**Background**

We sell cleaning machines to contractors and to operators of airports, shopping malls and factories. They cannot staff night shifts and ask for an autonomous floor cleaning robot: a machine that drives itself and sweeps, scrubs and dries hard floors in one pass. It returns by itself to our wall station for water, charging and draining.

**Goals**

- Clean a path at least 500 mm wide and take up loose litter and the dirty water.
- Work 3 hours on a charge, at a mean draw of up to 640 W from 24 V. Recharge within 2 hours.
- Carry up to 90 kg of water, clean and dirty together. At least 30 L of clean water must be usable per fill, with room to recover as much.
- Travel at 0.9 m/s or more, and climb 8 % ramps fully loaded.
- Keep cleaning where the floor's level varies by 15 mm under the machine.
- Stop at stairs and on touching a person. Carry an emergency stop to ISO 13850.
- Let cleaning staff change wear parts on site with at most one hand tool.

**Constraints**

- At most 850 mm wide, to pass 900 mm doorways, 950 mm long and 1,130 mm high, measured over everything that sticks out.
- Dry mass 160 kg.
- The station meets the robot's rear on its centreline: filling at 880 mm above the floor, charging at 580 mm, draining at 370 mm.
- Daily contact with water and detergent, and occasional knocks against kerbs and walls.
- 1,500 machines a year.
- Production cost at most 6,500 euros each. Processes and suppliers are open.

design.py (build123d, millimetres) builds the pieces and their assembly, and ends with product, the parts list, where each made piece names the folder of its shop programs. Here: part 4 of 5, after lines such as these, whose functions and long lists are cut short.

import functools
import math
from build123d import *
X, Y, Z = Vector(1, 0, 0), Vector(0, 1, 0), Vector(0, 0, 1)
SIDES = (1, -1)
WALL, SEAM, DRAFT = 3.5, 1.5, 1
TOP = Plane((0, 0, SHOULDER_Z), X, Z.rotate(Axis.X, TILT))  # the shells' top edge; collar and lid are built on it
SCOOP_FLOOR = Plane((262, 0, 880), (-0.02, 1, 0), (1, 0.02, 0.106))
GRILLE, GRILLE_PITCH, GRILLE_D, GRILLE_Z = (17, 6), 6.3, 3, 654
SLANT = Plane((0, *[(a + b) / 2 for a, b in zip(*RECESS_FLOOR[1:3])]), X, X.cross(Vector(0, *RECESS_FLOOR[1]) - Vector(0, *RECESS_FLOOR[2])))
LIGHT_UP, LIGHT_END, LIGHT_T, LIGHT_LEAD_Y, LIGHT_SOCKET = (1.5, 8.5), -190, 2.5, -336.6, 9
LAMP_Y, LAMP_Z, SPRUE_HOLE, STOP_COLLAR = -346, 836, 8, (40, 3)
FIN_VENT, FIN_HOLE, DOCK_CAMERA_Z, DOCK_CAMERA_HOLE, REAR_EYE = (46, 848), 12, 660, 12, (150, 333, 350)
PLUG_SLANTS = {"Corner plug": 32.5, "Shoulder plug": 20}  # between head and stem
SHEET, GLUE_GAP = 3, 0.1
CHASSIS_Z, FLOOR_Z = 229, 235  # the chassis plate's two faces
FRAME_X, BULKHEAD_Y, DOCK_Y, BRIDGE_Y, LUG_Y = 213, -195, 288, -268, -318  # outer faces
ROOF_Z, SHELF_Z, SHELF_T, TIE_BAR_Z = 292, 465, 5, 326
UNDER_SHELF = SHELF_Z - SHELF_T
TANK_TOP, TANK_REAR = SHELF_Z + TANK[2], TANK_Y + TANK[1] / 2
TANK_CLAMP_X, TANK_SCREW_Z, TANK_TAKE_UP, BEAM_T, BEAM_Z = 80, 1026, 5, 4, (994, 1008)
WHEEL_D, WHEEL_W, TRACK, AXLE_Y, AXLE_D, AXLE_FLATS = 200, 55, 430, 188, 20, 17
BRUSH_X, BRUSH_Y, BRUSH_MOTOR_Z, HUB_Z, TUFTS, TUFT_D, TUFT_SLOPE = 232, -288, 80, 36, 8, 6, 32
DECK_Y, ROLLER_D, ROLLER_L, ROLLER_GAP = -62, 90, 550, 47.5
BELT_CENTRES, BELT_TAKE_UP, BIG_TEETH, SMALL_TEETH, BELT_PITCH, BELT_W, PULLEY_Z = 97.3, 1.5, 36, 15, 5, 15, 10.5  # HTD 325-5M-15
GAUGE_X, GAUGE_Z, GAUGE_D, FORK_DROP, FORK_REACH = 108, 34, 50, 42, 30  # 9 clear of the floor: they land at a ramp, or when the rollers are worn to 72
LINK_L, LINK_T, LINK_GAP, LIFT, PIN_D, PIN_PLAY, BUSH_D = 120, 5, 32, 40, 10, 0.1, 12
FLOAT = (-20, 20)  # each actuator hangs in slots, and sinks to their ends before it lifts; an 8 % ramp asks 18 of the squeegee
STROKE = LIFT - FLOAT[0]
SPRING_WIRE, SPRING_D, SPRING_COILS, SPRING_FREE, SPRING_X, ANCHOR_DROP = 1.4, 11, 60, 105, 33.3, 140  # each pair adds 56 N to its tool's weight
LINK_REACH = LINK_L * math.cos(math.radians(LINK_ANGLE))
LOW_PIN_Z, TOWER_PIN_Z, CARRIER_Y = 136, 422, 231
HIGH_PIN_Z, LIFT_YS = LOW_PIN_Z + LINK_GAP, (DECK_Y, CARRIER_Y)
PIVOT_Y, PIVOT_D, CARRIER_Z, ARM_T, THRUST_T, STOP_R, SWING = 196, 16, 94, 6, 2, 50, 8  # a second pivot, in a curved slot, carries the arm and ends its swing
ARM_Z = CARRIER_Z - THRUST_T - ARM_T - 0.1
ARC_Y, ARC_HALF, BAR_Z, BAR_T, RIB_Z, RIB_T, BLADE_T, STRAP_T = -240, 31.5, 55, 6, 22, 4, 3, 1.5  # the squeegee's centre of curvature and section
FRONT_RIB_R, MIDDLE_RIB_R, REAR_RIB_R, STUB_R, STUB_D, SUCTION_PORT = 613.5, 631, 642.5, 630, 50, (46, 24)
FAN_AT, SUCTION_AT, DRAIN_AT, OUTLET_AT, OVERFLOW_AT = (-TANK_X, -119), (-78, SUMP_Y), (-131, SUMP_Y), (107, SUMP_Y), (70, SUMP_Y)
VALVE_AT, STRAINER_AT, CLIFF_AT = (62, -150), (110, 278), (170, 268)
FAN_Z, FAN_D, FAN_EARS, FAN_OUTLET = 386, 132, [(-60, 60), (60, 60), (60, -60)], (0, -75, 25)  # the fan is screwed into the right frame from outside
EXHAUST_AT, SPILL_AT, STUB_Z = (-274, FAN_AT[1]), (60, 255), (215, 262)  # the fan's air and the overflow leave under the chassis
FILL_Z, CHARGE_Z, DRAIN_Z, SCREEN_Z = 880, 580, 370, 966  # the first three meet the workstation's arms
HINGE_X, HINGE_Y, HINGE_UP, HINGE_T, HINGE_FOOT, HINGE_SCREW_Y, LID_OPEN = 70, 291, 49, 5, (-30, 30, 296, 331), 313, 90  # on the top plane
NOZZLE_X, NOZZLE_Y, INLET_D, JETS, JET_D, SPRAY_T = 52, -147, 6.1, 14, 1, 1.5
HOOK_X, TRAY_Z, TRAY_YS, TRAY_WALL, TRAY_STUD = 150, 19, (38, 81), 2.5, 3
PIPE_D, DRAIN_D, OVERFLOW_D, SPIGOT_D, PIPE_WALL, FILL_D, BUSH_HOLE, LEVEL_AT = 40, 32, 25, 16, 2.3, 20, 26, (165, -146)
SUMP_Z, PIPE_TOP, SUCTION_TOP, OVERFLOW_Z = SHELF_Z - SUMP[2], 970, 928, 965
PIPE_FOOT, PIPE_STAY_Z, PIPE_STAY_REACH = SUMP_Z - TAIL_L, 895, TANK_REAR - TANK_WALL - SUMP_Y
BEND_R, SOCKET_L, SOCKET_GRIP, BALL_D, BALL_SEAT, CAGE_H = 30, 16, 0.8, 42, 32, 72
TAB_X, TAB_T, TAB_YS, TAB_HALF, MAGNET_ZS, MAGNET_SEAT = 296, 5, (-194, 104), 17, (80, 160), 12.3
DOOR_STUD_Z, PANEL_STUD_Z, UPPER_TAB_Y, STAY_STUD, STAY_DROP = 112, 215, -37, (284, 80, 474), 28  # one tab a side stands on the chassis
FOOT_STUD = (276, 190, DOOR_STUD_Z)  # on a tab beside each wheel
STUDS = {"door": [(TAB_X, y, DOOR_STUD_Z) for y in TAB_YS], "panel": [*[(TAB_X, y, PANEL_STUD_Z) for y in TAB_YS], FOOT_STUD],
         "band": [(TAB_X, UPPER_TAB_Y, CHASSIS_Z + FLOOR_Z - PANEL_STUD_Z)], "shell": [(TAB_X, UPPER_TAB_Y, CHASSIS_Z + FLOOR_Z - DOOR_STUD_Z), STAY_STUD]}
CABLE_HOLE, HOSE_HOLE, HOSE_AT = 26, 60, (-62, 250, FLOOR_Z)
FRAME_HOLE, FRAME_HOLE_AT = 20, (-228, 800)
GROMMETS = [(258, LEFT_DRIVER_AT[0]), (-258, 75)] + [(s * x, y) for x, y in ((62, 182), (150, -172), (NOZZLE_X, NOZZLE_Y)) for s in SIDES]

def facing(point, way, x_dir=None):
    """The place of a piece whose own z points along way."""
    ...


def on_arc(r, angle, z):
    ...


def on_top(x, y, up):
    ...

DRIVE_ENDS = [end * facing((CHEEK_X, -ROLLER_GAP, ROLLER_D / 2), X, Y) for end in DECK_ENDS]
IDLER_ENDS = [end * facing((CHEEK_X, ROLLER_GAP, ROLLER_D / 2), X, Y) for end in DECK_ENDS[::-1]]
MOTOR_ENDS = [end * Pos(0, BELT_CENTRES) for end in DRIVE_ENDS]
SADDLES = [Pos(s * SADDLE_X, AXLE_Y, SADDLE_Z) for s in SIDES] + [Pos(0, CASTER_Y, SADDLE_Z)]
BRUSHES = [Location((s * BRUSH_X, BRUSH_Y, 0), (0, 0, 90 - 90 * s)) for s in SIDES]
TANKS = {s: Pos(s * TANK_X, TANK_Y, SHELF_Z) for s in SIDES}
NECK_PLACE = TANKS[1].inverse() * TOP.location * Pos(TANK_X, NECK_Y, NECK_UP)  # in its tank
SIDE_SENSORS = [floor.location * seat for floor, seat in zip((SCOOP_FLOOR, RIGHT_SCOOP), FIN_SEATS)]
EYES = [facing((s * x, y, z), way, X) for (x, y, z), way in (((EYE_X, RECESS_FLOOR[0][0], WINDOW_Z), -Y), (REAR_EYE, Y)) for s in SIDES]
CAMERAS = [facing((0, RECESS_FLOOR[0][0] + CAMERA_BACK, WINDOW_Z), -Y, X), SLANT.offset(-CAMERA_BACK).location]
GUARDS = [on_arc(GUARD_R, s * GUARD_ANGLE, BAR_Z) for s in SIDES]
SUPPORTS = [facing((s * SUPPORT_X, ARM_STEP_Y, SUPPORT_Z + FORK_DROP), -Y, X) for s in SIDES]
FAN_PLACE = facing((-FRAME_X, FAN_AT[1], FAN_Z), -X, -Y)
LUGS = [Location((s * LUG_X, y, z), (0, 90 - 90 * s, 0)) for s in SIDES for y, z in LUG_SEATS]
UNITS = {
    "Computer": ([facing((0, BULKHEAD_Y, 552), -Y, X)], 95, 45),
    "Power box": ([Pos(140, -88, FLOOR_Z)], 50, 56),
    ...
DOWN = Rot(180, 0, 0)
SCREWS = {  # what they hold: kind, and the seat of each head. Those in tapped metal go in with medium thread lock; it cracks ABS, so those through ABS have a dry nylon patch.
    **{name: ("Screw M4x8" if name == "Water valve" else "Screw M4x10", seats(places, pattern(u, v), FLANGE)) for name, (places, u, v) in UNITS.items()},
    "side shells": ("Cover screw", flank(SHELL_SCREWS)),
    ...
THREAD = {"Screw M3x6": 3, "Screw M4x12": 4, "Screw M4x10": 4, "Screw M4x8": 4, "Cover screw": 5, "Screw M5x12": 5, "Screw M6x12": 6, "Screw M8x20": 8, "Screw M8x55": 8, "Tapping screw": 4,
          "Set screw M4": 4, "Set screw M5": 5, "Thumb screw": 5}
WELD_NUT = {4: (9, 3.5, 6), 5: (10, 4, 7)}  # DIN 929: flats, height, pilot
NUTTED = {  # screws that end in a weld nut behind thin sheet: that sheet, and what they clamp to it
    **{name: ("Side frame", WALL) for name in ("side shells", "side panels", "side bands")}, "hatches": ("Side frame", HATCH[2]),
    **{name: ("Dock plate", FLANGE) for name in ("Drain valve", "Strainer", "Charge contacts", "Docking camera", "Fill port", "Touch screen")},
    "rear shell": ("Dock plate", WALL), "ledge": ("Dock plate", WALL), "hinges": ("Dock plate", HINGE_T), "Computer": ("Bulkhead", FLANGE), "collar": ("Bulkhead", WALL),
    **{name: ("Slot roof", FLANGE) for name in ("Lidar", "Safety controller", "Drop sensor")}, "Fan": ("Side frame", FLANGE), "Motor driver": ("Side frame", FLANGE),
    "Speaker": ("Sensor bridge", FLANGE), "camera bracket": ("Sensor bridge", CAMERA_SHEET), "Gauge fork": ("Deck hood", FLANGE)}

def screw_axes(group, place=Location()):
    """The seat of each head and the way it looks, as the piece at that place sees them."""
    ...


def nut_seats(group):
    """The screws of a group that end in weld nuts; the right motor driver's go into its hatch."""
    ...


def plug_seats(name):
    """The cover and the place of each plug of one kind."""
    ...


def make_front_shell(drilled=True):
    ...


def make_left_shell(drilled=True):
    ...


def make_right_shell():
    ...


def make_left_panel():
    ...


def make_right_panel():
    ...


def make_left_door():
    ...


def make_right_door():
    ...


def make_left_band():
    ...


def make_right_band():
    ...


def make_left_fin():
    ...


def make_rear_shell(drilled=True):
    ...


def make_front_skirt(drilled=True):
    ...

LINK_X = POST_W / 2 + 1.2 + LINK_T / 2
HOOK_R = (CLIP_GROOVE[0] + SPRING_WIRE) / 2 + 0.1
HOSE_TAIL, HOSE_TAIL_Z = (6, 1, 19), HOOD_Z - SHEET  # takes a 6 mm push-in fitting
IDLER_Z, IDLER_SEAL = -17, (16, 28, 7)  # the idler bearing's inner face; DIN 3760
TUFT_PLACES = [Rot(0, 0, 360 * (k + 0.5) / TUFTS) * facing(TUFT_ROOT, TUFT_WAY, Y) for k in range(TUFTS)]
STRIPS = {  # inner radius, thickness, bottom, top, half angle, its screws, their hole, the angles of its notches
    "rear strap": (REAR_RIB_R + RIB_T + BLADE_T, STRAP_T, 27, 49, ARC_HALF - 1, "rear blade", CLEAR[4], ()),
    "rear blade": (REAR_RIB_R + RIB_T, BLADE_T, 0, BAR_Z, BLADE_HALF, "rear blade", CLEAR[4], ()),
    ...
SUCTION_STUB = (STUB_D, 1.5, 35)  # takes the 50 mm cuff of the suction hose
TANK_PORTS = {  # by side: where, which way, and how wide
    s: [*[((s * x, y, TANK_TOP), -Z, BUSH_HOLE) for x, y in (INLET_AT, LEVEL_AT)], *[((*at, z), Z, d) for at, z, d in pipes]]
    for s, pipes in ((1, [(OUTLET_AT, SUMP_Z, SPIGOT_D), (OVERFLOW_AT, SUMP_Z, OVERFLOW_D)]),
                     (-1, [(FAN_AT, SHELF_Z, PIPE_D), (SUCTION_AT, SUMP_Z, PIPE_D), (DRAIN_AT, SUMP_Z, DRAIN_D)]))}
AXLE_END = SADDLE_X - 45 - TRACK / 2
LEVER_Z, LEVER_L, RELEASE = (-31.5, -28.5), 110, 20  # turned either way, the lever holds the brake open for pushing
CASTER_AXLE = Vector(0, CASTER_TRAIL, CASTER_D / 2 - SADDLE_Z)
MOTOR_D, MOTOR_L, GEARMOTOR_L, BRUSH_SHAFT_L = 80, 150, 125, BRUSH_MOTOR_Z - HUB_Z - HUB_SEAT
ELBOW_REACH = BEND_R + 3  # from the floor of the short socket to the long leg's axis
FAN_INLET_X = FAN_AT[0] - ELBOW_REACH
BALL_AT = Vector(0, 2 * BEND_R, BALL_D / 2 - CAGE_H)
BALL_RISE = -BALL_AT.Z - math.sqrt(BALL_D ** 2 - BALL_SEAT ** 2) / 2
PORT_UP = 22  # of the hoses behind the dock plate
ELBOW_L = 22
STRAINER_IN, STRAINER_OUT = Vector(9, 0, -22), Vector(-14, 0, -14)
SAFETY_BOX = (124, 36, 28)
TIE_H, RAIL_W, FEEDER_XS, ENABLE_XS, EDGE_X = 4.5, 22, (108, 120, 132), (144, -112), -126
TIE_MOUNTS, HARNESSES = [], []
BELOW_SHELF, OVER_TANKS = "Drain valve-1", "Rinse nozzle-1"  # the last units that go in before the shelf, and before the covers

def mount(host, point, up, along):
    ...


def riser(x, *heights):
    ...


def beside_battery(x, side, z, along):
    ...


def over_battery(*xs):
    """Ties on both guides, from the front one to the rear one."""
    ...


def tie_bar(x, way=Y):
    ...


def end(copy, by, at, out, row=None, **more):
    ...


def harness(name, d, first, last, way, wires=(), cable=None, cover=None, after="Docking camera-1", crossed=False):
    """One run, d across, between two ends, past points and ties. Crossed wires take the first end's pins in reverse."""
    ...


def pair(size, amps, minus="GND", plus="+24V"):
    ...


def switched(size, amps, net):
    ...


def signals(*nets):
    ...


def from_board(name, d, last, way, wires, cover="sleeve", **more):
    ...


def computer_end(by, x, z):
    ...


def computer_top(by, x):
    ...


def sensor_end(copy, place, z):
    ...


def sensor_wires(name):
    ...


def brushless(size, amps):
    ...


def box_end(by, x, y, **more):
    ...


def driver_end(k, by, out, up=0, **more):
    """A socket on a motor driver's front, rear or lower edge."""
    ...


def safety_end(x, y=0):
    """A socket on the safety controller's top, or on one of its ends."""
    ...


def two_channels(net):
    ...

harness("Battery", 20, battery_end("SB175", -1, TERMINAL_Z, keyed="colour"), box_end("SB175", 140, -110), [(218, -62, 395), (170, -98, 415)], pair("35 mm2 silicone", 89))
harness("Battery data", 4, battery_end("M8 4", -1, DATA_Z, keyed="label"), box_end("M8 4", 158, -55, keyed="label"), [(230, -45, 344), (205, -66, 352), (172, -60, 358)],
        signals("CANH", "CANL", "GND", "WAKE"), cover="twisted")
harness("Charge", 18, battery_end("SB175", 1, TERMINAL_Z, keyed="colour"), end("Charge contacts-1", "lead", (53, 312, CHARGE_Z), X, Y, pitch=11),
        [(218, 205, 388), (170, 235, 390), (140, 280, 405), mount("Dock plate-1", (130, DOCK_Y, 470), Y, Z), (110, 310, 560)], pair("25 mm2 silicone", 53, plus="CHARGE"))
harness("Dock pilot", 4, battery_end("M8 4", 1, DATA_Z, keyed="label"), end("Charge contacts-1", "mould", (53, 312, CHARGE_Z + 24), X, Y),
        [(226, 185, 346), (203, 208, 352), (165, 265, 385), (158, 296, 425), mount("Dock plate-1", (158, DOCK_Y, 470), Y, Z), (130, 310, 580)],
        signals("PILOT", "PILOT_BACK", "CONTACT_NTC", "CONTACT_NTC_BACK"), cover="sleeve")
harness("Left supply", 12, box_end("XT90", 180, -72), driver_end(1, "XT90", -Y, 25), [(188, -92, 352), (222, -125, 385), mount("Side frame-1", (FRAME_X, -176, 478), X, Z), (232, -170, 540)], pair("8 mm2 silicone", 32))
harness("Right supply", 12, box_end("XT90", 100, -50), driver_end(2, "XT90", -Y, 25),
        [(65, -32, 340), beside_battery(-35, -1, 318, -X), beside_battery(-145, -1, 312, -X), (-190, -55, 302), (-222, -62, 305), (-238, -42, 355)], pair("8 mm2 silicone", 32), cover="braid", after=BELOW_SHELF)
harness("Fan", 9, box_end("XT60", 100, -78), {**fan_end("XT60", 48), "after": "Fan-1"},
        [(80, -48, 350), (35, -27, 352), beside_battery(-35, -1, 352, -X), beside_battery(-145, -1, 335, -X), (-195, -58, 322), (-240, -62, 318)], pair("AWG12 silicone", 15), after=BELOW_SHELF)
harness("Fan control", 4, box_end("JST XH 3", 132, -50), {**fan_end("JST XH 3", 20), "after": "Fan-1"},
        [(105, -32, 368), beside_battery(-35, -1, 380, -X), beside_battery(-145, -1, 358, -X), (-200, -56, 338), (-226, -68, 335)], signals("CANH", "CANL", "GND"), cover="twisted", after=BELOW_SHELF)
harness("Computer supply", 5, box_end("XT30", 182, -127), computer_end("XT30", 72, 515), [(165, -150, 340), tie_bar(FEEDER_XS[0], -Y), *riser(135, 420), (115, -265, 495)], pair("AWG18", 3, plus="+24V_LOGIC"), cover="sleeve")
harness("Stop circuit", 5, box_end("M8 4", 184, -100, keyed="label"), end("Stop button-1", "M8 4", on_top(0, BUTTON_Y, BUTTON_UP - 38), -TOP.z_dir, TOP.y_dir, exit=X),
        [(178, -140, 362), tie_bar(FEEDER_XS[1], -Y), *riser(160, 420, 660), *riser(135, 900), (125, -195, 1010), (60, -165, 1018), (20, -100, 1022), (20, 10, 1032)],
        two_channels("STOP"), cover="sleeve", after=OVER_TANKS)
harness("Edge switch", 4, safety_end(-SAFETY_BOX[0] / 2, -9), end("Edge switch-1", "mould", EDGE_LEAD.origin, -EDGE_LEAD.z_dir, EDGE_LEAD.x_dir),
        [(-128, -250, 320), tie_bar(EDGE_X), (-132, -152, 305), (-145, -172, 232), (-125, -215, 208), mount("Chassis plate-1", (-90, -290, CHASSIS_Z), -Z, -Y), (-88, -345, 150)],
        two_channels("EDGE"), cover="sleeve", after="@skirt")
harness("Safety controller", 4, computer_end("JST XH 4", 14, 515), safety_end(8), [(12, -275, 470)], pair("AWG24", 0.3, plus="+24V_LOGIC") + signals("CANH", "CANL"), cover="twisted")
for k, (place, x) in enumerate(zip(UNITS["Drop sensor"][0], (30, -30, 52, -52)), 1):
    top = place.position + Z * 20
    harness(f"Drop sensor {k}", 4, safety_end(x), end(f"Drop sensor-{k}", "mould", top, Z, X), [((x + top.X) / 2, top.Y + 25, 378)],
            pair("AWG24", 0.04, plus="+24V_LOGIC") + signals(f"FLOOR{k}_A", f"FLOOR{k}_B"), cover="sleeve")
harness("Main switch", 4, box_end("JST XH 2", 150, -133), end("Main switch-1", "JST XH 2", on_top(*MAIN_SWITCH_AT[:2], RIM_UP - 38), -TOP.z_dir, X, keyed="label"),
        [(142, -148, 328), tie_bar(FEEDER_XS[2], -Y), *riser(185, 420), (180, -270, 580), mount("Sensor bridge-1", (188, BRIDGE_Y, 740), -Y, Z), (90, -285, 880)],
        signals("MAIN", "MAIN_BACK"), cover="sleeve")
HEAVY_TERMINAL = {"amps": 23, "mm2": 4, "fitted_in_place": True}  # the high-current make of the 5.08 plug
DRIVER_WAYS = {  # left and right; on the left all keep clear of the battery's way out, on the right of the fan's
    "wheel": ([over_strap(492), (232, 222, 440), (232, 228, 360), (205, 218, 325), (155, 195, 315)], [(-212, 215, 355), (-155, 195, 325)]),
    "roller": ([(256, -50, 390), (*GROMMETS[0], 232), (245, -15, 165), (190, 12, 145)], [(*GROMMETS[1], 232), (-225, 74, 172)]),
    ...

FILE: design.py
for k, s, side in ((1, 1, "left"), (2, -1, "right")):
    title, ways = side.capitalize(), {name: both_sides[k - 1] for name, both_sides in DRIVER_WAYS.items()}
    harness(f"{title} wheel", 9, driver_end(k, "pluggable 5.08 12", Y, **HEAVY_TERMINAL), end(f"Hub motor stator-{k}", "mould", (s * (TRACK / 2 + AXLE_END), AXLE_Y, WHEEL_D / 2), X * -s),
            [*ways["wheel"], beside_battery(s * 102, 1, 310, X * -s), (s * 62, 182, 232), (s * 60, 185, 150)],
            brushless("AWG14", 13) + signals("ENC_A", "ENC_B", "BRAKE", "BRAKE_BACK"), cover="braid", after=BELOW_SHELF)
    harness(f"{title} roller", 10, driver_end(k, "pluggable 5.08 8", -Z, **HEAVY_TERMINAL),
            end(f"Roller motor-{k}", "mould", (s * 150, DECK_Y - s * ROLLER_GAP + MOTOR_D / 2, ROLLER_D / 2 + BELT_CENTRES), Y), ways["roller"], brushless("AWG12", 20), cover="braid")
    from_board(f"{side} driver", 4, driver_end(k, "JST XH 3", -Y, -25), ways["bus"], signals("CANH", "CANL", "GND"), "twisted")
    harness(f"{title} enable", 4, safety_end(s * SAFETY_BOX[0] / 2, 9), driver_end(k, "M8 4", -Y, -45, keyed="label"),
            [(ENABLE_XS[k - 1] - s * 4, -232, 322), tie_bar(ENABLE_XS[k - 1]), *ways["enable"]], two_channels(f"{side.upper()}_FORWARD"), cover="sleeve")
    # Each bridge drives only its A side high. Red on plus turns a shaft clockwise, seen from its end: the left leads are crossed, so both brushes sweep inward.
    from_board(f"{side} brush", 4, end(f"Brush gearmotor-{k}", "lead", (s * BRUSH_X, BRUSH_Y + 26, 185), Y, X),
               [(s * 125, -165, 305), (s * 153, -170, 232), (s * 185, -205, 190)], pair("AWG22", 1.2, *[f"{side.upper()}_BRUSH_{out}" for out in "AB"[::s]]), crossed=side == "left")
    low, high = (driver_end(k, "M8 4", Y, up, keyed="label") for up in (-45, 45))
    for name, first, last, way in (
            ("cliff", low, sensor_end(f"Cliff sensor-{k}", UNITS["Cliff sensor"][0][k - 1], 20), ways["cliff"]),
            ("rear eye", high, sensor_end(f"Ultrasonic sensor-{k + 2}", EYES[k + 1], -18), ways["eye"]),
            ("front eye", computer_top("JST GH 4", s * 40), sensor_end(f"Ultrasonic sensor-{k}", EYES[k - 1], -18), [(s * 60, -235, 710), (s * 72, -280, 755)]),
            ("flank", computer_top("JST GH 4", s * 70), sensor_end(f"Side sensor-{k}", SIDE_SENSORS[k - 1], -WALL - 1),
             [(s * 95, -240, 745), (s * 190, *FRAME_HOLE_AT), (s * 226, FRAME_HOLE_AT[0] + 4, FRAME_HOLE_AT[1]),
              *[mount(f"Side frame-{k}", (s * FRAME_X, y, FRAME_HOLE_AT[1]), X * s, Y) for y in (-170, 35)], (s * 228, 80, 825)])):
        harness(f"{title} {name}", 3.5, first, last, way, sensor_wires(f"{side} {name}"), cover="sleeve")
for k, name in ((1, "front pump"), (2, "rear pump")):
    y = UNITS["Pump"][0][k - 1].position.Y
    from_board(name, 4, end(f"Pump-{k}", "lead", (-134, y, FLOOR_Z + 48), Z, X), [(-100, -158, 322 + 4 * k), (-130, y - 18, 305 + 8 * k)], switched("AWG22", 0.6, name.upper().replace(" ", "_")))
from_board("deck lift", 5, end("Lift actuator-1", "mould", (20, DECK_Y - 36, TOWER_PIN_Z - 32), X), [(15, -140, 332), (55, -112, 352)], pair("AWG22", 1.5, "DECK_B", "DECK_A") + signals("+3V3", "DECK_POT", "GND"))
from_board("squeegee lift", 5, end("Lift actuator-2", "mould", (-20, CARRIER_Y - 46, TOWER_PIN_Z - 32), -X), [(35, -135, 350), (70, -85, 375), (40, -35, 420), *over_battery(20, -95),
           (-80, 178, 408)], pair("AWG22", 1, "SQUEEGEE_B", "SQUEEGEE_A") + signals("+3V3", "SQUEEGEE_POT", "GND"), after=BELOW_SHELF)
from_board("drain valve", 4, end("Drain valve-1", "lead", (38, 310, DRAIN_Z), X, Y), [(72, -120, 365), (84, -45, 420), *over_battery(84),
           (100, 186, 388), (120, 215, 362), (112, 275, 362), (90, 308, 368)], switched("AWG22", 0.3, "DRAIN_VALVE"), after=BELOW_SHELF)
from_board("rinse valve", 4, end("Fill port-1", "JST XH 2", (0, DOCK_Y + PORT_UP, FILL_Z - 56), -Z, X), [(96, -120, 372), (104, -45, 420), *over_battery(104),
           (112, 186, 382), (128, 215, 372), (120, 275, 380), (100, 302, 405), *[mount("Dock plate-1", (74, DOCK_Y, z), Y, Z) for z in (470, 700)], (25, 318, 780)], switched("AWG22", 0.3, "RINSE_VALVE"), after=BELOW_SHELF)
from_board("water valve", 4, end("Water valve-1", "JST XH 2", (*VALVE_AT, UNDER_SHELF - 55), -Z, X), [(50, -155, 355)], switched("AWG22", 0.3, "WATER_VALVE"))
from_board("supply", 6, box_end("JST VH 4", 98, -122), [(70, -150, 340)], pair("AWG16", 7) + pair("AWG22", 0.05, "CANL", "CANH"))
from_board("computer", 4, computer_end("JST XH 3", 40, 515), [(40, -262, 480)], signals("CANH", "CANL", "GND"), "twisted")
for k, s, name in ((1, 1, "clean level"), (2, -1, "waste level")):
    from_board(name, 4, end(f"Level sensor-{k}", "JST XH 2", (s * LEVEL_AT[0], LEVEL_AT[1] - 16, TANK_TOP + 6), -Y, X), [(s * 140, -235, 480), *riser(s * 185, 560, 760), (s * 168, -205, 975)], signals(name.upper().replace(" ", "_"), "GND"), after=OVER_TANKS)
from_board("light strip", 4, end("Light strip-1", "JST PH 2", on_top(0, LIGHT_LEAD_Y + LIGHT_SOCKET, sum(LIGHT_UP) / 2), TOP.y_dir, X), [(-125, -245, 495), *riser(-160, 600, 880), (-60, -270, 965)], switched("AWG24", 0.3, "LIGHT_STRIP"))
from_board("status lamp", 4, end("Status lamp-1", "JST XH 2", (0, LAMP_Y + 14, LAMP_Z), Y, X), [(-105, -280, 520), mount("Sensor bridge-1", (-188, BRIDGE_Y, 740), -Y, Z), (-80, -300, 835)], switched("AWG24", 0.01, "STATUS_LAMP"))
harness("Lidar", 5.5, computer_end("RJ45", -15, 515), end("Lidar-1", "M12 8", (0, -322, ROOF_Z + SHEET + 36), Z), [], cable="Cat6")
harness("Speaker", 4, computer_end("JST XH 2", 0, 590), end("Speaker-1", "lead", (0, BRIDGE_Y - 20, GRILLE_Z - 21), -Z, X), [], pair("AWG24", 1, "SPEAKER_B", "SPEAKER_A"), cover="twisted")
harness("Level camera", 4, computer_top("USB-A", 0), end("Depth camera-1", "USB-C", CAMERAS[0].position, Y, X), [(0, -232, 735)], cable="USB cable")
harness("Slanted camera", 4, computer_end("USB-A", 42, 590), end("Depth camera-2", "USB-C", (CAMERAS[1] * Pos(45, 0, 12)).position, X), [(80, -305, 625), (108, -318, 695)], cable="USB cable")
BETWEEN_NECKS = {s: [(s * x, y, TANK_TOP + up) for x, y, up in ((108, -195, 3), (50, -160, 6), (22, -90, 6), (22, 150, 6), (45, 215, 8), (135, 270, 21))] for s in SIDES}
harness("Screen", 4, computer_end("USB-C", -72, 590), end("Touch screen-1", "USB-C", (-84, 312, SCREEN_Z), -X, Z),
        [(-105, -280, 600), (-112, -235, 640), *riser(-112, 720, 900), *BETWEEN_NECKS[-1], (-145, 305, 995)], cable="USB cable", after=OVER_TANKS)
harness("Docking camera", 4, computer_end("USB-A", 72, 590), end("Docking camera-1", "USB-C", (0, 305, DOCK_CAMERA_Z + 16), Z, X),
        [(105, -284, 600), (112, -235, 640), *riser(112, 720, 900), *BETWEEN_NECKS[1], (135, 305, 990),
         mount("Dock plate-1", (97, DOCK_Y, 910), Y, -Z), mount("Dock plate-1", (40, DOCK_Y, 780), Y, -Z)], cable="USB cable", after=OVER_TANKS)

harness("Water line", 8, end("Water valve-1", "fitting", (VALVE_AT[0] + 10, VALVE_AT[1] + 32, UNDER_SHELF - 28), Y), end("Strainer-1", "fitting", (UNITS["Strainer"][0][0] * Pos(STRAINER_OUT)).position, -Y),
        [*over_battery(62), (66, 186, 402), (105, 192, 335), (124, 215, 288)], cable="PU hose 8x6", after=BELOW_SHELF)
for k, s, inward, outward in ((1, -1, [(-35, -158, 375), (-80, -115, 328)], [(-85, -138, 322)]), (2, 1, [(-18, -138, 408), (-42, -95, 352), (-80, -48, 328)], [(-45, -105, 312), (10, -145, 312)])):
    inlet, outlet = (end(f"Pump-{k}", "fitting", (UNITS["Pump"][0][k - 1] * Pos(34, y, 62)).position, Z) for y in (12, -12))
    harness(f"Water feed {k}", 6, end("Water valve-1", "fitting", (VALVE_AT[0] - 32, VALVE_AT[1] + s * 9, UNDER_SHELF - 42), -X), inlet, inward, cable="PU hose 6x4")
    harness(f"Spray line {k}", 6, outlet, end(f"Hose tail-{3 - k}", "fitting", (s * NOZZLE_X, NOZZLE_Y, HOSE_TAIL_Z + HOSE_TAIL[2]), Z), [*outward, (s * NOZZLE_X, NOZZLE_Y, FLOOR_Z)], cable="PU hose 6x4")

# ---------------------------------------------------------------- places
WHEELS = [facing((s * TRACK / 2, AXLE_Y, WHEEL_D / 2), X * s, Y) for s in SIDES]
FORKS = UNITS["Gauge fork"][0] + SUPPORTS
GAUGES = [(p * Pos(0, -FORK_DROP, FORK_REACH)).position for p in FORKS]
HUBS = [p * Pos(0, 0, HUB_Z) for p in BRUSHES]
BEARINGS = [p * Pos(0, 0, z) for drive, idler in zip(DRIVE_ENDS, IDLER_ENDS) for p, z in ((drive, -12), (drive, -4), (idler, IDLER_Z))]
LINK_PINS = [p for y in LIFT_YS for z in (LOW_PIN_Z, HIGH_PIN_Z) for p in (Vector(0, y - LINK_REACH, z + LIFT / 2), Vector(0, y, z))]
LINKS = [facing(a + X * s * LINK_X, X, b - a) for a, b in zip(LINK_PINS[::2], LINK_PINS[1::2]) for s in SIDES]
TOWER_PINS = [Vector(0, y, TOWER_PIN_Z) for y in LIFT_YS]
ANCHORS = [p - Z * ANCHOR_DROP for p in TOWER_PINS]
LEVELS = [Pos(s * LEVEL_AT[0], LEVEL_AT[1], TANK_TOP) for s in SIDES]
INLETS = [facing(TANK_PORTS[s][0][0], Z, Y) for s in SIDES]
AIR_INTAKE, DIRT_INLET = Pos(*FAN_AT, PIPE_TOP), Location((*SUCTION_AT, SUCTION_TOP), (0, 0, 180))
CAPS = [TANKS[s] * NECK_PLACE for s in SIDES]
FAN_MOUTH = (FAN_PLACE * Pos(FAN_OUTLET)).position
FAN_ELBOWS = [facing((FAN_INLET_X, FAN_AT[1], FAN_Z), X, Y), facing((EXHAUST_AT[0] + ELBOW_REACH, EXHAUST_AT[1], FAN_MOUTH.Z), -X, Y)]  # inlet and exhaust
HOSE_CLIPS = [Pos(*at, z - 17) for at, z in ((FAN_AT, SHELF_Z), (EXHAUST_AT, STUB_Z[1]))]
DOOR_TABS = [*[Pos(s * (TAB_X - TAB_T / 2), y, 0) for s in SIDES for y in TAB_YS], *[Pos(s * (FOOT_STUD[0] - TAB_T / 2), FOOT_STUD[1], 0) for s in SIDES],
             *[Pos(s * (TAB_X - TAB_T / 2), UPPER_TAB_Y, CHASSIS_Z + FLOOR_Z) * DOWN for s in SIDES]]
STUD_PLACES = [(cover, s, facing((s * x, y, z), X * s)) for s in SIDES for cover, points in STUDS.items() for x, y, z in points]
NUTS = {d: [(f"{host}-{1 + (host == 'Side frame' and seat.position.X < 0)}", seat * Pos(0, 0, -grip - SHEET) * Rot(180, 0, 30))
            for name, (host, grip) in NUTTED.items() if THREAD[SCREWS[name][0]] == d for seat in nut_seats(name)] for d in WELD_NUT}


def placed(piece, places):
    return [place * piece for place in places]


def screw_seats(kind):
    return [seat for name, places in SCREWS.values() if name == kind for seat in places]


def screws(group, half=None):
    """The copies of a group of screws, or of its first or second half."""
    kind, first = SCREWS[group][0], 1
    for name in list(SCREWS)[:list(SCREWS).index(group)]:
        first += len(SCREWS[name][1]) * (SCREWS[name][0] == kind)
    names = [f"{kind}-{first + k}" for k in range(len(SCREWS[group][1]))]
    return names if half is None else names[(half - 1) * len(names) // 2:half * len(names) // 2]


def copies(name, first, last=None):
    return [f"{name}-{k}" for k in range(first, (last or first) + 1)]


def each(k, *names):
    return [f"{name}-{k}" for name in names]


def nuts(host):
    """The weld nuts of a copy, and the way each looks."""
    return {f"Weld nut M{d}-{k}": Plane(place).z_dir for d in NUTS for k, (on, place) in enumerate(NUTS[d], 1) if on == host}


def studs(side, cover=None, name="Ball stud"):
    return [f"{name}-{k}" for k, (on, s, _) in enumerate(STUD_PLACES, 1) if s == side and cover in (on, None)]


def pinned(k):
    """Pin k with its two clips; the last two ride in the towers."""
    return [f"Link pin-{k}" if k <= 8 else f"Tower pin-{k - 8}", *copies("E-clip", 2 * k - 1, 2 * k)]


def made(kind, *names):
    return {name: {"folder": name.lower().replace(" ", "_"), "material": kind[0], "finish": kind[1]} for name in names}


def bought(name, finish, material, grams, **more):
    return {"bought": name, "finish": finish, "material": material, "grams": grams, **more}


def tapped(points, way, d, pitch, depth, male=False):
    return [{"male": male, "d": d, "pitch": pitch, "from": Vector(p), "to": Vector(p) + way * depth} for p in points]


GREY, DARK, TINTED = ("ABS", "#8d949b paint"), ("ABS", "#24272c plastic"), ("acrylic", "#0d0e14 plastic")
STEEL, STAINLESS, TURNED = ("mild steel S235", "black paint"), ("stainless steel 304", "stainless steel"), ("stainless steel 303", "stainless steel")
ALUMINIUM, BLADE, POLYTHENE = ("aluminium 6061-T6", "aluminium"), ("rubber NR", "#c0281e rubber"), ("HDPE", "#d8dcd8 plastic")
COATED = ("stainless steel 304", "black paint")
HUB_MOTOR = "8 inch brushless hub motor 24 V 250 W, 18 N m, with encoder, 25 N m brake with a hand release that breaks its coil circuit, and PU tyre"
CASTER, GAUGE = "swivel caster 80 x 48, PU tread, 200 kg", "side-mounted rigid caster 50 x 24"
ROLLER_MOTOR = "brushless motor 24 V 400 W, 2400 rpm, 1.6 N m, with Hall encoder"
GEARMOTOR = "DC gear motor 24 V 25 W, 25:1, 130 rpm, 1.5 N m, with suppression"
ACTUATOR = "self-locking linear actuator 24 V 750 N, 10 mm/s, with potentiometer and end switches"
HINGE = "friction torque hinge 7 N m with strap leaf and stop"
TANK_CAP = "push-in oval tank hatch cover 118 x 328, ribbed PP with a closed-cell EPDM seal"
SHUT_OFF = "ball float shut-off with return bend and lint screen, for 40 mm pipe"

# ---------------------------------------------------------------- what moves, and what holds
BODIES, JOINTS, JOINS, LOOPS, DRIVES, COUPLES, STOPS, SPRINGS = {"frame": []}, [], [], [], [], [], [], []


def joint(name, on, members, at, axis, kind="hinge", body=None, **more):
    BODIES[body or name] = members
    JOINTS.append({"name": name, "type": kind, "on": on, "moves": body or name, "at": at, "axis": axis, **more})


def join(how, host, *others):
    JOINS.extend([other, host, how] for other in others)


def drive(name, by, rated, peak, speed, **more):
    DRIVES.append({"joint": name, "by": by, "rated": rated, "peak": peak, "speed": speed, **more})


DECK = ["Deck hood-1", "Spray channel-1", *nuts("Deck hood-1"), "Link post-1", "Litter tray-1", *[f"Bearing outer ring-{k}" for k in (1, 2, 4, 5)], "Bearing inner ring-3", "Bearing inner ring-6",
        *[copy for k in (1, 2) for copy in each(k, "Deck cheek", "Idler plate", "Idler stub", "Bearing housing", "Belt cover", "Tray hook", "Gauge fork",
                                                "Roller motor", "Toothed belt", "Lip seal", "Hose tail", "Bearing retainer")],
        *[copy for group in ("Gauge fork", "idler plates", "idler stubs", "roller motors", "bearing housings", "belt covers") for copy in screws(group)]]
CARRIER = ["Carrier plate-1", "Link post-2", *copies("Swing pivot", 1, 2), *copies("Thrust washer", 1, 4), *screws("pivot")]
for k, name, body, members in ((1, "deck", "deck", DECK), (2, "squeegee", "carrier", CARRIER)):
    n = 4 * k - 4
    pins = LINK_PINS[n:n + 4]
    joint(f"{name} actuator", "frame", [f"Lift actuator-{k}", *pinned(8 + k)], TOWER_PINS[k - 1], Z, "turn-slide", about=X, range=FLOAT,
          after={f"{name} lift": -FLOAT[0]}, holds_by="load")  # the floor sets its place in the slots
    STOPS += [{"joint": f"{name} actuator.slide", "at": at, "between": each(k, "Tower pin", "Actuator tower")} for at in FLOAT]
    SPRINGS += [{"copy": f"Float spring-{2 * k - (s > 0)}", "from": ["frame", ANCHORS[k - 1] + X * s * SPRING_X - Z * HOOK_R],
                 "to": [f"{name} actuator", TOWER_PINS[k - 1] + X * s * SPRING_X + Z * HOOK_R]} for s in SIDES]
    joint(f"{name} lift", f"{name} actuator", [f"Actuator rod-{k}"], pins[3], Z, "slide", f"{name} rod", range=[0, STROKE], after={f"{name} actuator.slide": FLOAT[0]})
    for row, level in enumerate(("lower", "upper")):
        first = n + 2 * row + 1
        joint(f"{name} {level} links", "frame", copies("Lift link", first, first + 1) + copies("Link bush", 2 * first - 1, 2 * first + 2), pins[2 * row], X)
    joint(f"{name} level", f"{name} lower links", members + pinned(n + 2) + pinned(n + 4), pins[1], X, body=body)
    LOOPS += [{"between": [other, body], "at": pins[3], "axis": X} for other in (f"{name} upper links", f"{name} rod")]
    drive(f"{name} lift", each(k, "Lift actuator", "Actuator rod"), 750, 1000, 10, brake=True)
SQUEEGEE = [*each(1, "Swing arm", "Squeegee bar", "Suction stub", *map(str.capitalize, STRIPS)), *each(2, "Middle rib", "Middle blade", "Middle strap"),
            *copies("Hand knob", 1, 2), *copies("Shoulder screw", 1, 2), *copies("Gauge fork", 3, 4),
            *copies("End seal", 1, 2), *copies("End plate", 1, 2), *copies("End strap", 1, 2),
            *[copy for group in ("rear blade", "middle blade", "front blade", "end seals", "support forks") for copy in screws(group)]]
joint("squeegee swing", "carrier", SQUEEGEE, (0, PIVOT_Y, ARM_Z), Z, body="squeegee", range=[-SWING, SWING], holds_by="load")  # it trails
joint("caster swivel", "frame", ["Caster fork-1"], SADDLES[2].position, Z)
joint("caster wheel", "caster swivel", ["Caster wheel-1"], SADDLES[2].position + CASTER_AXLE, X)
joint("lid", "frame", ["Lid-1", "Button ring-1", "Lid handle-1", *copies("Hinge leaf", 1, 2), *screws("lid"), *screws("lid handle")], on_top(0, HINGE_Y, HINGE_UP), -X, range=[0, LID_OPEN], holds_by=["Hinge base-1", "Hinge leaf-1"])
joint("float", "frame", ["Float ball-1"], AIR_INTAKE.position + BALL_AT, Z, "slide", range=[0, BALL_RISE], holds_by="load")
STOPS += [{"joint": "float", "at": at, "between": ["Float ball-1", "Float valve-1"]} for at in (0, BALL_RISE)]
for k, s, side, roller in ((1, 1, "left", "front roller"), (2, -1, "right", "rear roller")):
    tufts, rings = copies("Bristle tuft", TUFTS * (k - 1) + 1, TUFTS * k), 3 * k - 2
    joint(f"{side} wheel", "frame", [f"Hub motor wheel-{k}"], WHEELS[k - 1].position, X)
    joint(f"{side} brake release", "frame", [f"Brake lever-{k}"], WHEELS[k - 1].position, X, range=[-RELEASE, RELEASE], holds_by=each(k, "Brake lever", "Hub motor stator"))
    STOPS += [{"joint": f"{side} brake release", "at": at, "between": each(k, "Brake lever", "Hub motor stator")} for at in (-RELEASE, RELEASE)]
    joint(f"{side} brush", "frame", [*each(k, "Brush shaft", "Brush hub"), *tufts, *screws("brush hubs", k)], HUBS[k - 1].position, Z * -s)
    joint(f"{side} gauge wheel", "deck", [f"Gauge wheel-{k}"], GAUGES[k - 1], X)
    joint(f"{side} support wheel", "squeegee", [f"Gauge wheel-{k + 2}"], GAUGES[k + 1], X)
    joint(f"{side} guard wheel", "squeegee", [f"Guard wheel-{k}"], GUARDS[k - 1], Z)
    joint(roller, "deck", [*each(k, "Roller spindle", "Roller brush", "Drive pin", "Roller pulley", "Idler hub"), *copies("Bearing inner ring", rings, rings + 1),
                           f"Bearing outer ring-{rings + 2}", f"Idler seal-{k}", f"Drive pin-{k + 2}", *screws("roller pulleys", k)], DRIVE_ENDS[k - 1].position, X * s)
    joint(f"{roller} motor", "deck", [*each(k, "Roller motor rotor", "Motor pulley"), *screws("motor pulleys", k)], MOTOR_ENDS[k - 1].position, X * s)
    # the motor turns the roller, 15 : 36; the roller is listed as the axis that leads
    COUPLES.append({"follows": f"{roller} motor", "drive": roller, "between": each(k, "Motor pulley", "Roller pulley"), "belt": f"Toothed belt-{k}"})
    drive(f"{side} wheel", each(k, "Hub motor stator", "Hub motor wheel"), 18, 40, 573, brake=True)
    drive(f"{side} brush", each(k, "Brush gearmotor", "Brush shaft"), 1.5, 3, 780)
    drive(roller, each(k, "Roller motor", "Roller motor rotor"), 3.8, 7.5, 6000)
    JOINS.extend([f"Brush hub-{k}", tuft, "overmould"] for tuft in tufts)
    join("press", f"Bearing housing-{k}", f"Lip seal-{k}", *copies("Bearing outer ring", rings, rings + 1))
    join("press", f"Roller spindle-{k}", f"Drive pin-{k}", *copies("Bearing inner ring", rings, rings + 1))
    join("press", f"Idler hub-{k}", f"Bearing outer ring-{rings + 2}", f"Idler seal-{k}", f"Drive pin-{k + 2}")
    join("glue", f"Idler stub-{k}", f"Bearing inner ring-{rings + 2}")
    join("weld", f"Side frame-{k}", "Bulkhead-1", "Dock plate-1", "Slot roof-1", "Sensor bridge-1", f"Cover stay-{k}", *copies("Shelf ledge", 3 * k - 2, 3 * k))  # MIG stitches, as all frame welds
    join("weld", "Slot roof-1", *each(k, "Slot post", "Slot rib"))
    join("weld", f"Saddle-{k}", f"Saddle doubler-{k}")
    join("weld", f"Deck cheek-{k}", "Spray channel-1")
    for host in each(1, "Front rib", "Rear rib"):
        join("weld", host, f"End plate-{k}")
    join("glue", ("Battery strap-1", "Battery hatch-1")[k - 1], f"Battery pad-{k}")
    join("weld", "Bumper rail-1", f"Brush bracket-{k}", f"Door tab-{2 * k - 1}")
    JOINS.extend([stud, seat, "snap"] for stud, seat in zip(studs(s), studs(s, name="Stud socket")))
    join("press", ("Clean tank-1", "Waste tank-1")[k - 1], f"Tank bush-{k}", f"Tank bush-{k + 2}")
    join("press", f"Tank bush-{k}", f"Level sensor-{k}")
    join("press", f"Tank bush-{k + 2}", ("Fill elbow-1", "Rinse nozzle-1")[k - 1])
    join("glue", f"{side.capitalize()} shell-1", f"{side.capitalize()} fin-1", f"Side sensor-{k}")
    join("glue", f"{side.capitalize()} door-1", *copies("Door magnet", 4 * k - 3, 4 * k))
    join("press", ("Clean tank-1", "Waste tank-1")[k - 1], f"Cap seal-{k}")  # the cap is pushed in by hand

for k in range(1, 9):
    join("press", f"Lift link-{k}", *copies("Link bush", 2 * k - 1, 2 * k))
    join("magnet", f"Door tab-{(k + 1) // 2}", f"Door magnet-{k}")
for k, (host, _) in enumerate(TIE_MOUNTS, 1):
    join("glue", host, f"Tie mount-{k}")
for host in sorted({host for places in NUTS.values() for host, _ in places}):
    join("weld", host, *nuts(host))  # projection welds; the hood's nuts are stainless
HUNG = [*copies("Saddle", 1, 3), *copies("Brush bracket", 1, 2), *copies("Door tab", 1, 4), *copies("Link hanger", 1, 2)]
STANDING = [*copies("Actuator tower", 1, 2), *copies("Battery guide", 1, 2), *copies("Slot post", 1, 2), "Overflow stub-1"]
IN_FRONT_SHELL = [*each(1, "Upper window", "Camera window", "Lower window", "Status lamp"), *copies("Ultrasonic sensor", 1, 2)]
join("weld", "Chassis plate-1", "Bulkhead-1", "Dock plate-1", *copies("Side frame", 1, 2), *STANDING, *HUNG, "Exhaust stub-1", *copies("Slot rib", 1, 2), *copies("Door tab", 5, 8))
join("weld", "Deck hood-1", "Link post-1", "Spray channel-1", *copies("Hose tail", 1, 2), *copies("Deck cheek", 1, 2), *copies("Tray hook", 1, 2))  # TIG, as all stainless welds
join("weld", "Carrier plate-1", "Link post-2")
join("weld", "Bulkhead-1", "Tie rail-1")
join("weld", "Squeegee bar-1", *each(1, "Rear rib", "Front rib", "Suction stub"), *copies("Middle rib", 1, 2))
join("weld", "Waste tank-1", "Drain spigot-1", *copies("Pipe spigot", 1, 2), *copies("Pipe stay", 1, 2))  # heated-tool welds; each tank is then tried for leaks
join("weld", "Clean tank-1", *each(1, "Tank spigot", "Overflow spigot", "Overflow stay"))
PIPES = {"Standpipe-1": "Pipe spigot-1", "Suction pipe-1": "Pipe spigot-2", "Overflow pipe-1": "Overflow spigot-1"}
for pipe, spigot in PIPES.items():
    join("weld", spigot, pipe)  # butt-fused on the bench
join("rests", "Tank shelf-1", "Clean tank-1", "Waste tank-1")
for hook in copies("Tray hook", 1, 2):
    join("rests", hook, "Litter tray-1")
POCKET_PLUGS = {f"{name}-{k}": cover for name in PLUG_SLANTS for k, (cover, _) in enumerate(plug_seats(name), 1)}
JOINS.extend([copy, cover, "press"] for copy, cover in POCKET_PLUGS.items())
join("glue", "Front skirt-1", "Bumper-1", "Edge switch-1")
join("glue", "Front shell-1", *IN_FRONT_SHELL)
join("glue", "Rear shell-1", *copies("Ultrasonic sensor", 3, 4))
join("glue", "Visor-1", "Light strip-1", "Lid buffer-1", *copies("Neck collar", 1, 2))
join("glue", "Lid-1", "Button ring-1")
join("press", "Standpipe-1", "Float valve-1")  # these three are pulled off by hand for rinsing
join("press", "Suction pipe-1", "Inlet elbow-1")
join("press", "Inlet elbow-1", "Debris basket-1")
join("press", "Fan elbow-1", "Pipe spigot-1", "Fan-1")
join("press", "Fan elbow-2", "Exhaust stub-1", "Fan-1")
for k in (1, 2):
    join("clamp", *each(k, "Fan elbow", "Hose clip"))
join("press", "Bulkhead-1", *copies("Standoff", 1, 6))  # clinched


# ---------------------------------------------------------------- order of assembly
def put(names, way=None, travel=60, **more):
    return {"put": [names] if isinstance(names, str) else names, **({"from": way, "travel": travel} if way else {}), **more}


def group(name, steps, way=None, travel=60, **more):
    return [{"group": name, "steps": steps}, put(f"@{name}", way, travel, **more)]


def screw_in(*groups, half=None):
    """One step for the screws of each direction."""
    steps = {}
    for name in groups:
        for copy, (_, way) in zip(screws(name), screw_axes(name)):
            if copy in screws(name, half):
                steps.setdefault((name, *(round(v, 4) for v in way)), put([], way, 60 if "x55" in copy else 24))["put"].append(copy)
    return list(steps.values())


def mounts(host, way=None):
    return [f"Tie mount-{k}" for k, (on, place) in enumerate(TIE_MOUNTS, 1) if on == host and (way is None or Plane(place).z_dir.dot(way) > 0.9)]


def with_nuts(host):
    ways = {}
    for copy, way in nuts(host).items():
        ways.setdefault(tuple(round(v, 4) for v in way), put([], way, 15))["put"].append(copy)
    return [put(host), *ways.values()]


def fit(name, travel=80):
    places = UNITS[name][0]
    return [*[put(f"{name}-{k}", Plane(p).z_dir, travel) for k, p in enumerate(places, 1)], *screw_in(name)]


def drive_end_steps(k):
    out, rings = X * SIDES[k - 1], 3 * k - 2
    cartridge = [put(f"Bearing housing-{k}"), *[put(each(n, "Bearing inner ring", "Bearing outer ring"), out) for n in (rings, rings + 1)],
                 put(f"Lip seal-{k}", -out), put(f"Roller spindle-{k}", -out)]
    return [*group(f"cartridge {k}", cartridge, out, 80), put(f"Bearing retainer-{k}", out), *screw_in("bearing housings", half=k), put(f"Drive pin-{k}", Y * SIDES[k - 1], 40),
            put(each(k, "Roller motor", "Roller motor rotor"), path=[out * -40, Z * 120]), *screw_in("roller motors", half=k),
            put(each(k, "Roller pulley", "Motor pulley"), out), *screw_in("roller pulleys", "motor pulleys", half=k),
            put(f"Toothed belt-{k}", in_place="wound"),  # an endless belt, put on with its pulleys and then tensioned
            put(f"Belt cover-{k}", out), *screw_in("belt covers", half=k)]


def roller_steps(k):
    out = X * -SIDES[k - 1]
    idler = [put(f"Idler hub-{k}"), put(f"Drive pin-{k + 2}", Y, 40), put(each(3 * k, "Bearing inner ring", "Bearing outer ring"), out),
             *[put(copy, out) for copy in each(k, "Idler seal", "Idler stub", "Idler plate")], *screw_in("idler stubs", half=k)]
    return [put(f"Roller brush-{k}", out, 620), *group(f"idler {k}", idler, out, 70), *screw_in("idler plates", half=k)]


def lift_steps(k):
    pins = [*range(4 * k - 3, 4 * k + 1), 8 + k]
    steps = [put(each(k, "Lift actuator", "Actuator rod"), Z, 850), put([pinned(n)[0] for n in pins[0:4:2]], path=[X * 200, Z * -300]),
             put([pinned(n)[0] for n in pins[1:4:2]], X, 400), put([pinned(n)[0] for n in pins[4:]], path=[X * 70, Z * 850])]
    for n in range(4 * k - 3, 4 * k + 1):
        out = X * SIDES[(n - 1) % 2]
        steps += group(f"link {n}", [put(f"Lift link-{n}"), put(copies("Link bush", 2 * n - 1, 2 * n), -out)], out, 20)
    return steps + [put([clip for n in pins for clip in pinned(n)[1:]], Z, 15),
                    *[put(f"{name}-{2 * k - (s > 0)}", X * s, 30) for name in ("Spring anchor", "Float spring") for s in SIDES]]


def pipe_steps(pipe):
    return group(pipe.lower(), [put(PIPES[pipe]), put(pipe, Z)], -Z, 580)


def cover_steps(cover, k, *more):
    side, s = ("Left", "Right")[k - 1], SIDES[k - 1]
    return group(f"{side.lower()} {cover}", [put(f"{side} {cover}-1"), put(studs(s, cover), X * -s, 20), *more], X * s, 150)


DECK_STEPS = [*with_nuts("Deck hood-1"), put("Spray channel-1", X, 600), put(copies("Hose tail", 1, 2), Z),
              put("Deck cheek-1", X), put("Deck cheek-2", -X), put("Link post-1", Z), put(copies("Tray hook", 1, 2), Y, 80),
              *drive_end_steps(1), *drive_end_steps(2),
              *[put(each(k, "Gauge fork", "Gauge wheel"), -Y) for k in (1, 2)], *screw_in("Gauge fork"), *roller_steps(1), *roller_steps(2)]
CARRIER_STEPS = [put("Carrier plate-1"), put("Link post-2", Z), put(copies("Thrust washer", 3, 4), -Z), put("Swing arm-1", -Z),
                 put(copies("Thrust washer", 1, 2), -Z), put(copies("Swing pivot", 1, 2), -Z), *screw_in("pivot"),
                 *[put(each(k, "Gauge fork", "Gauge wheel"), -Z) for k in (3, 4)], *screw_in("support forks")]
SQUEEGEE_STEPS = [put("Squeegee bar-1"), put([*copies("Middle rib", 1, 2), "Front rib-1", "Rear rib-1"], -Z), put(copies("End plate", 1, 2), -Z), put("Suction stub-1", Z),
                  *[put(copies(name, 1, 2), -Z) for name in ("End seal", "End strap", "Middle blade", "Middle strap")], *screw_in("end seals", "middle blade"),
                  put("Rear blade-1", Y), put("Rear strap-1", Y), put("Front blade-1", -Y), put("Front strap-1", -Y), *screw_in("rear blade", "front blade"),
                  put(copies("Guard wheel", 1, 2), Z), put(copies("Shoulder screw", 1, 2), Z)]
ORDER = [
    put("Chassis plate-1"), put(HUNG, -Z), put("Bumper rail-1", -Z), *[put(f"Saddle doubler-{k}", X * s, 100) for k, s in enumerate(SIDES, 1)], put(STANDING, Z),
    *[step for host, way in (("Bulkhead-1", Z), ("Dock plate-1", Z), ("Side frame-1", X), ("Side frame-2", -X), ("Slot roof-1", -Y), ("Sensor bridge-1", -Y))
      for step in group(host.lower(), with_nuts(host), way, 200)],
    *[put(each(k, "Slot rib", "Cover stay"), X * s, 220) for k, s in enumerate(SIDES, 1)], put(["Exhaust stub-1", *copies("Door tab", 5, 6)], -Z, 250), put(copies("Door tab", 7, 8), Z),
    *[put(copies("Shelf ledge", 3 * k - 2, 3 * k), path=[X * -20 * s, Z * 650]) for k, s in enumerate(SIDES, 1)],
    put("Tie rail-1", path=[Y * 30, Z * 750]), put(copies("Standoff", 1, 6), Y), put([*copies("Grommet", 1, len(GROMMETS)), "Hose grommet-1"], Z, 30),
    *[put([f"Frame grommet-{k}", *mounts(f"Side frame-{k}"), *studs(s, name="Stud socket")], X * s, 150) for k, s in enumerate(SIDES, 1)],
    put(each(1, "Caster plate", "Caster fork", "Caster wheel"), -Z), *[put(screws("caster", k), path=[Z * -20.5, X * -40 * s]) for k, s in enumerate(SIDES, 1)],
    put(copies("Lock nut", 9, 12), path=[Z * 20, X * 110, Z * -200]),
    *group("deck", DECK_STEPS, -Z, 200), *lift_steps(1), *group("carrier", CARRIER_STEPS, -Z, 200), *lift_steps(2),
    *[put(each(k, "Hub motor stator", "Hub motor wheel", "Brake lever"), -Z, 220) for k in (1, 2)], put(copies("Axle clamp", 1, 2), -Z, 120), *screw_in("axle clamps"),
    put(copies("Lock nut", 1, 4), path=[Z * 90, X * 300]), put(copies("Lock nut", 5, 8), path=[Z * 90, X * -300]),
    *[put(each(k, "Brush gearmotor", "Brush shaft"), path=[Y * 72, Z * -220]) for k in (1, 2)], *screw_in("brush motors"),
    *[put(mounts(f"Battery guide-{k}", way), path=[way * 5, Z * 800]) for k, s in enumerate(SIDES, 1) for way in (Y * s, Z)], put("Battery-1", X, 550),
    *group("strap", [put("Battery strap-1"), put("Battery pad-1", -X)], path=[X * 40, Y * 30, X * 100]),
    *group("hatch", [put("Battery hatch-1"), put("Battery pad-2", X)], path=[X * -40, Y * 30, X * -100]), *screw_in("hatches"),
    *fit("Power box", 850), *fit("Pump", 850), *fit("Motor driver"),
    put("Control board-1", -Y, 200), *screw_in("board"), *fit("Cliff sensor", 850), put(mounts("Dock plate-1"), Y, 100), *fit("Strainer"), *fit("Drain valve"),
    *group("shelf", [put("Tank shelf-1"), *fit("Water valve")], Z, 750), *screw_in("shelf"),
    *fit("Lidar"), *fit("Safety controller"), *fit("Drop sensor"), *fit("Computer", 200), *fit("Speaker"),
    *group("cameras", [put("Camera bracket-1"), put("Depth camera-1", -Y), put("Depth camera-2", SLANT.z_dir), *screw_in("cameras")], -Y, 120), *screw_in("camera bracket"),
    put(mounts("Bulkhead-1"), path=[Y * -30, Z * 700]), put(mounts("Chassis plate-1"), -Z, 250), put(mounts("Sensor bridge-1"), -Y, 100),
    *fit("Charge contacts"), *fit("Touch screen"), *fit("Docking camera"),
    *group("clean tank", [put("Clean tank-1"), put("Tank spigot-1", -Z), *pipe_steps("Overflow pipe-1"), put("Overflow stay-1", path=[Z * 72, Y * -130, X * 33, Z * 200]),
                          put(["Tank bush-1", "Tank bush-3"], Z), put("Level sensor-1", Z, 540)], Z, 680),
    *group("waste tank", [put("Waste tank-1"), put("Drain spigot-1", -Z), *pipe_steps("Standpipe-1"), *pipe_steps("Suction pipe-1"),
                          put("Pipe stay-1", path=[Z * 77, Y * 120, Z * 200]), put("Pipe stay-2", path=[Z * 36, Y * -130, X * -25, Z * 200]),
                          put(["Tank bush-2", "Tank bush-4"], Z), put("Level sensor-2", Z, 540),
                          *group("fan elbow", [put("Fan elbow-1"), put("Hose clip-1", Z)], -Z, 80),
                          put("Inlet elbow-1", path=[Z * (SOCKET_L + 0.5), Y * -60, X * -25, Z * 200]), put("Debris basket-1", path=[Y * -25, X * -25, Z * 200]),
                          put(each(1, "Float valve", "Float ball"), path=[Z * (SOCKET_L + 0.5), Y * 20, Z * 200])], Z, 760),
    put("Fan-1", path=[X * -70, Y * -8, X * -130]), *screw_in("Fan"),
    *group("exhaust elbow", [put("Fan elbow-2"), put("Hose clip-2", -Z)], path=[Z * 26, X * -100]),  # its short end is bent aside by hand, and then over the fan's barb
    put(copies("Tank clamp", 1, 2), Z, 100), *screw_in("tank clamps"),
    put("Deck beam-1", turn={"at": (0, BULKHEAD_Y, BEAM_Z[0]), "axis": X, "angle": 8}, path=[Y.rotate(Axis.X, 8) * 16, Z * 120]), *screw_in("deck beam"),
    *fit("Fill port"), put(["Fill elbow-1", "Rinse nozzle-1"], Z, 100),
    *group("skirt", [put("Front skirt-1"), put("Edge switch-1", -Y, 200), put("Bumper-1", -Y, 200)], -Y, 250), *screw_in("bumper", "skirt"),
    *group("front", [put("Front shell-1"), put(IN_FRONT_SHELL, -Y), put(copies("Shell lug", 1, len(LUGS)), Y), *screw_in("front shell")], -Y, 200),
    *screw_in("lugs"), *cover_steps("band", 1), *cover_steps("band", 2), *screw_in("side bands"),
    *cover_steps("panel", 1), *cover_steps("panel", 2), *screw_in("side panels"),
    *cover_steps("shell", 1, put("Side sensor-1", X), put("Left fin-1", X)), *cover_steps("shell", 2, put("Side sensor-2", -X), put("Right fin-1", -X)),
    *screw_in("side shells"), *[put([copy for copy, cover in POCKET_PLUGS.items() if side in cover], X * s, 20) for s, side in zip(SIDES, ("Left", "Right"))],
    *group("rear", [put("Rear shell-1"), put(copies("Ultrasonic sensor", 3, 4), Y)], Y, 150), *screw_in("rear shell"),
    *group("visor", [put("Visor-1"), put("Light strip-1", -TOP.y_dir, 160), put("Stop collar-1", TOP.z_dir), put(["Stop button-1", "Main switch-1"], TOP.z_dir),
                     put(copies("Button nut", 1, 2) + copies("Neck collar", 1, 2), -TOP.z_dir)], TOP.z_dir, 200),
    *screw_in("collar", "ledge"),
    *[put(each(k, "Tank cap", "Cap seal"), TOP.z_dir, 100) for k in (1, 2)], put("Lid buffer-1", TOP.z_dir, 100),
    *group("lid", [put("Lid-1"), put(["Button ring-1", "Lid handle-1"], TOP.z_dir), *[put(each(k, "Hinge base", "Hinge leaf"), -TOP.z_dir) for k in (1, 2)], *screw_in("lid", "lid handle")], TOP.z_dir, 120), *screw_in("hinges"),
    *group("squeegee", SQUEEGEE_STEPS, -Z, 100), put(copies("Hand knob", 1, 2), Z, 20), put("Litter tray-1", path=[Z * (TRAY_STUD + 0.3), X * 640]),
    *[step for k, s in enumerate(SIDES, 1) for step in (
        *cover_steps("door", k, put(copies("Door magnet", 4 * k - 3, 4 * k), X * -s)),
        *group(f"side brush {k}", [put(f"Brush hub-{k}"), *[put(f"Bristle tuft-{TUFTS * (k - 1) + n}", Plane(HUBS[k - 1] * p).z_dir, 30) for n, p in enumerate(TUFT_PLACES, 1)]], -Z, 80))],
    *screw_in("brush hubs"),
]


def hose(d, finish, *stations):
    return {"d": d, "finish": finish, "through": [list(station) if isinstance(station[0], str) else ["frame", *station] for station in stations]}


HOSES = [  # suction, drain, overflow, outlet, fill and rinse: corrugated, with a cuff and a worm clip at each end
    hose(PIPE_D + 4, "grey plastic", ("squeegee", on_arc(STUB_R, 0, BAR_Z + SUCTION_STUB[2]), Z), ((-32, 315, 160), (-0.45, -0.85, 0.25)), (HOSE_AT, Z), ((*SUCTION_AT, PIPE_FOOT), Z)),
    hose(DRAIN_D + 4, "grey plastic", ((*DRAIN_AT, PIPE_FOOT), -Z), ((-116, 272, DRAIN_Z), (0.35, 0.94, 0)), ((-60, DOCK_Y + PORT_UP, DRAIN_Z), X)),
    hose(OVERFLOW_D + 4, "grey plastic", ((*OVERFLOW_AT, PIPE_FOOT), -Z), ((*SPILL_AT, STUB_Z[1]), -Z)),
    hose(SPIGOT_D + 4, "grey plastic", ((*OUTLET_AT, PIPE_FOOT), -Z), ((*OUTLET_AT, 335), -Z), ((UNITS["Strainer"][0][0] * Pos(STRAINER_IN)).position, Y)),
    *[hose(SPIGOT_D + 4, "grey plastic", *[((s * x, DOCK_Y + PORT_UP, z), way) for x, z, way in ((50, FILL_Z, X * s), (140, FILL_Z, X * s), (184, 925, Z), (184, 985, Z))],
           ((inlet * Pos(30, 0, ELBOW_L)).position, -Y)) for s, inlet in zip(SIDES, INLETS)],
]


def tools(up):
    return {f"{name} {axis}": up * travel for name in ("deck", "squeegee") for axis, travel in (("lift", STROKE), ("actuator.slide", FLOAT[0]))}


def brushes(turns):
    return {"left brush": 360 * turns, "right brush": 360 * turns, "front roller": 720 * turns, "rear roller": 720 * turns}


if __name__ == "__main__":
    assembly = Compound(children=[
        Location() * make_front_shell(),  # Front shell-1
        Location() * make_left_shell(),  # Left shell-1
        Location() * make_right_shell(),  # Right shell-1
        Location() * make_rear_shell(),  # Rear shell-1
        Location() * make_left_panel(),  # Left panel-1
        Location() * make_right_panel(),  # Right panel-1
        Location() * make_left_door(),  # Left door-1
        Location() * make_right_door(),  # Right door-1
        Location() * make_front_skirt(),  # Front skirt-1
        Location() * make_left_band(),  # Left band-1
        Location() * make_right_band(),  # Right band-1
        SCOOP_FLOOR.location * make_left_fin(),  # Left fin-1
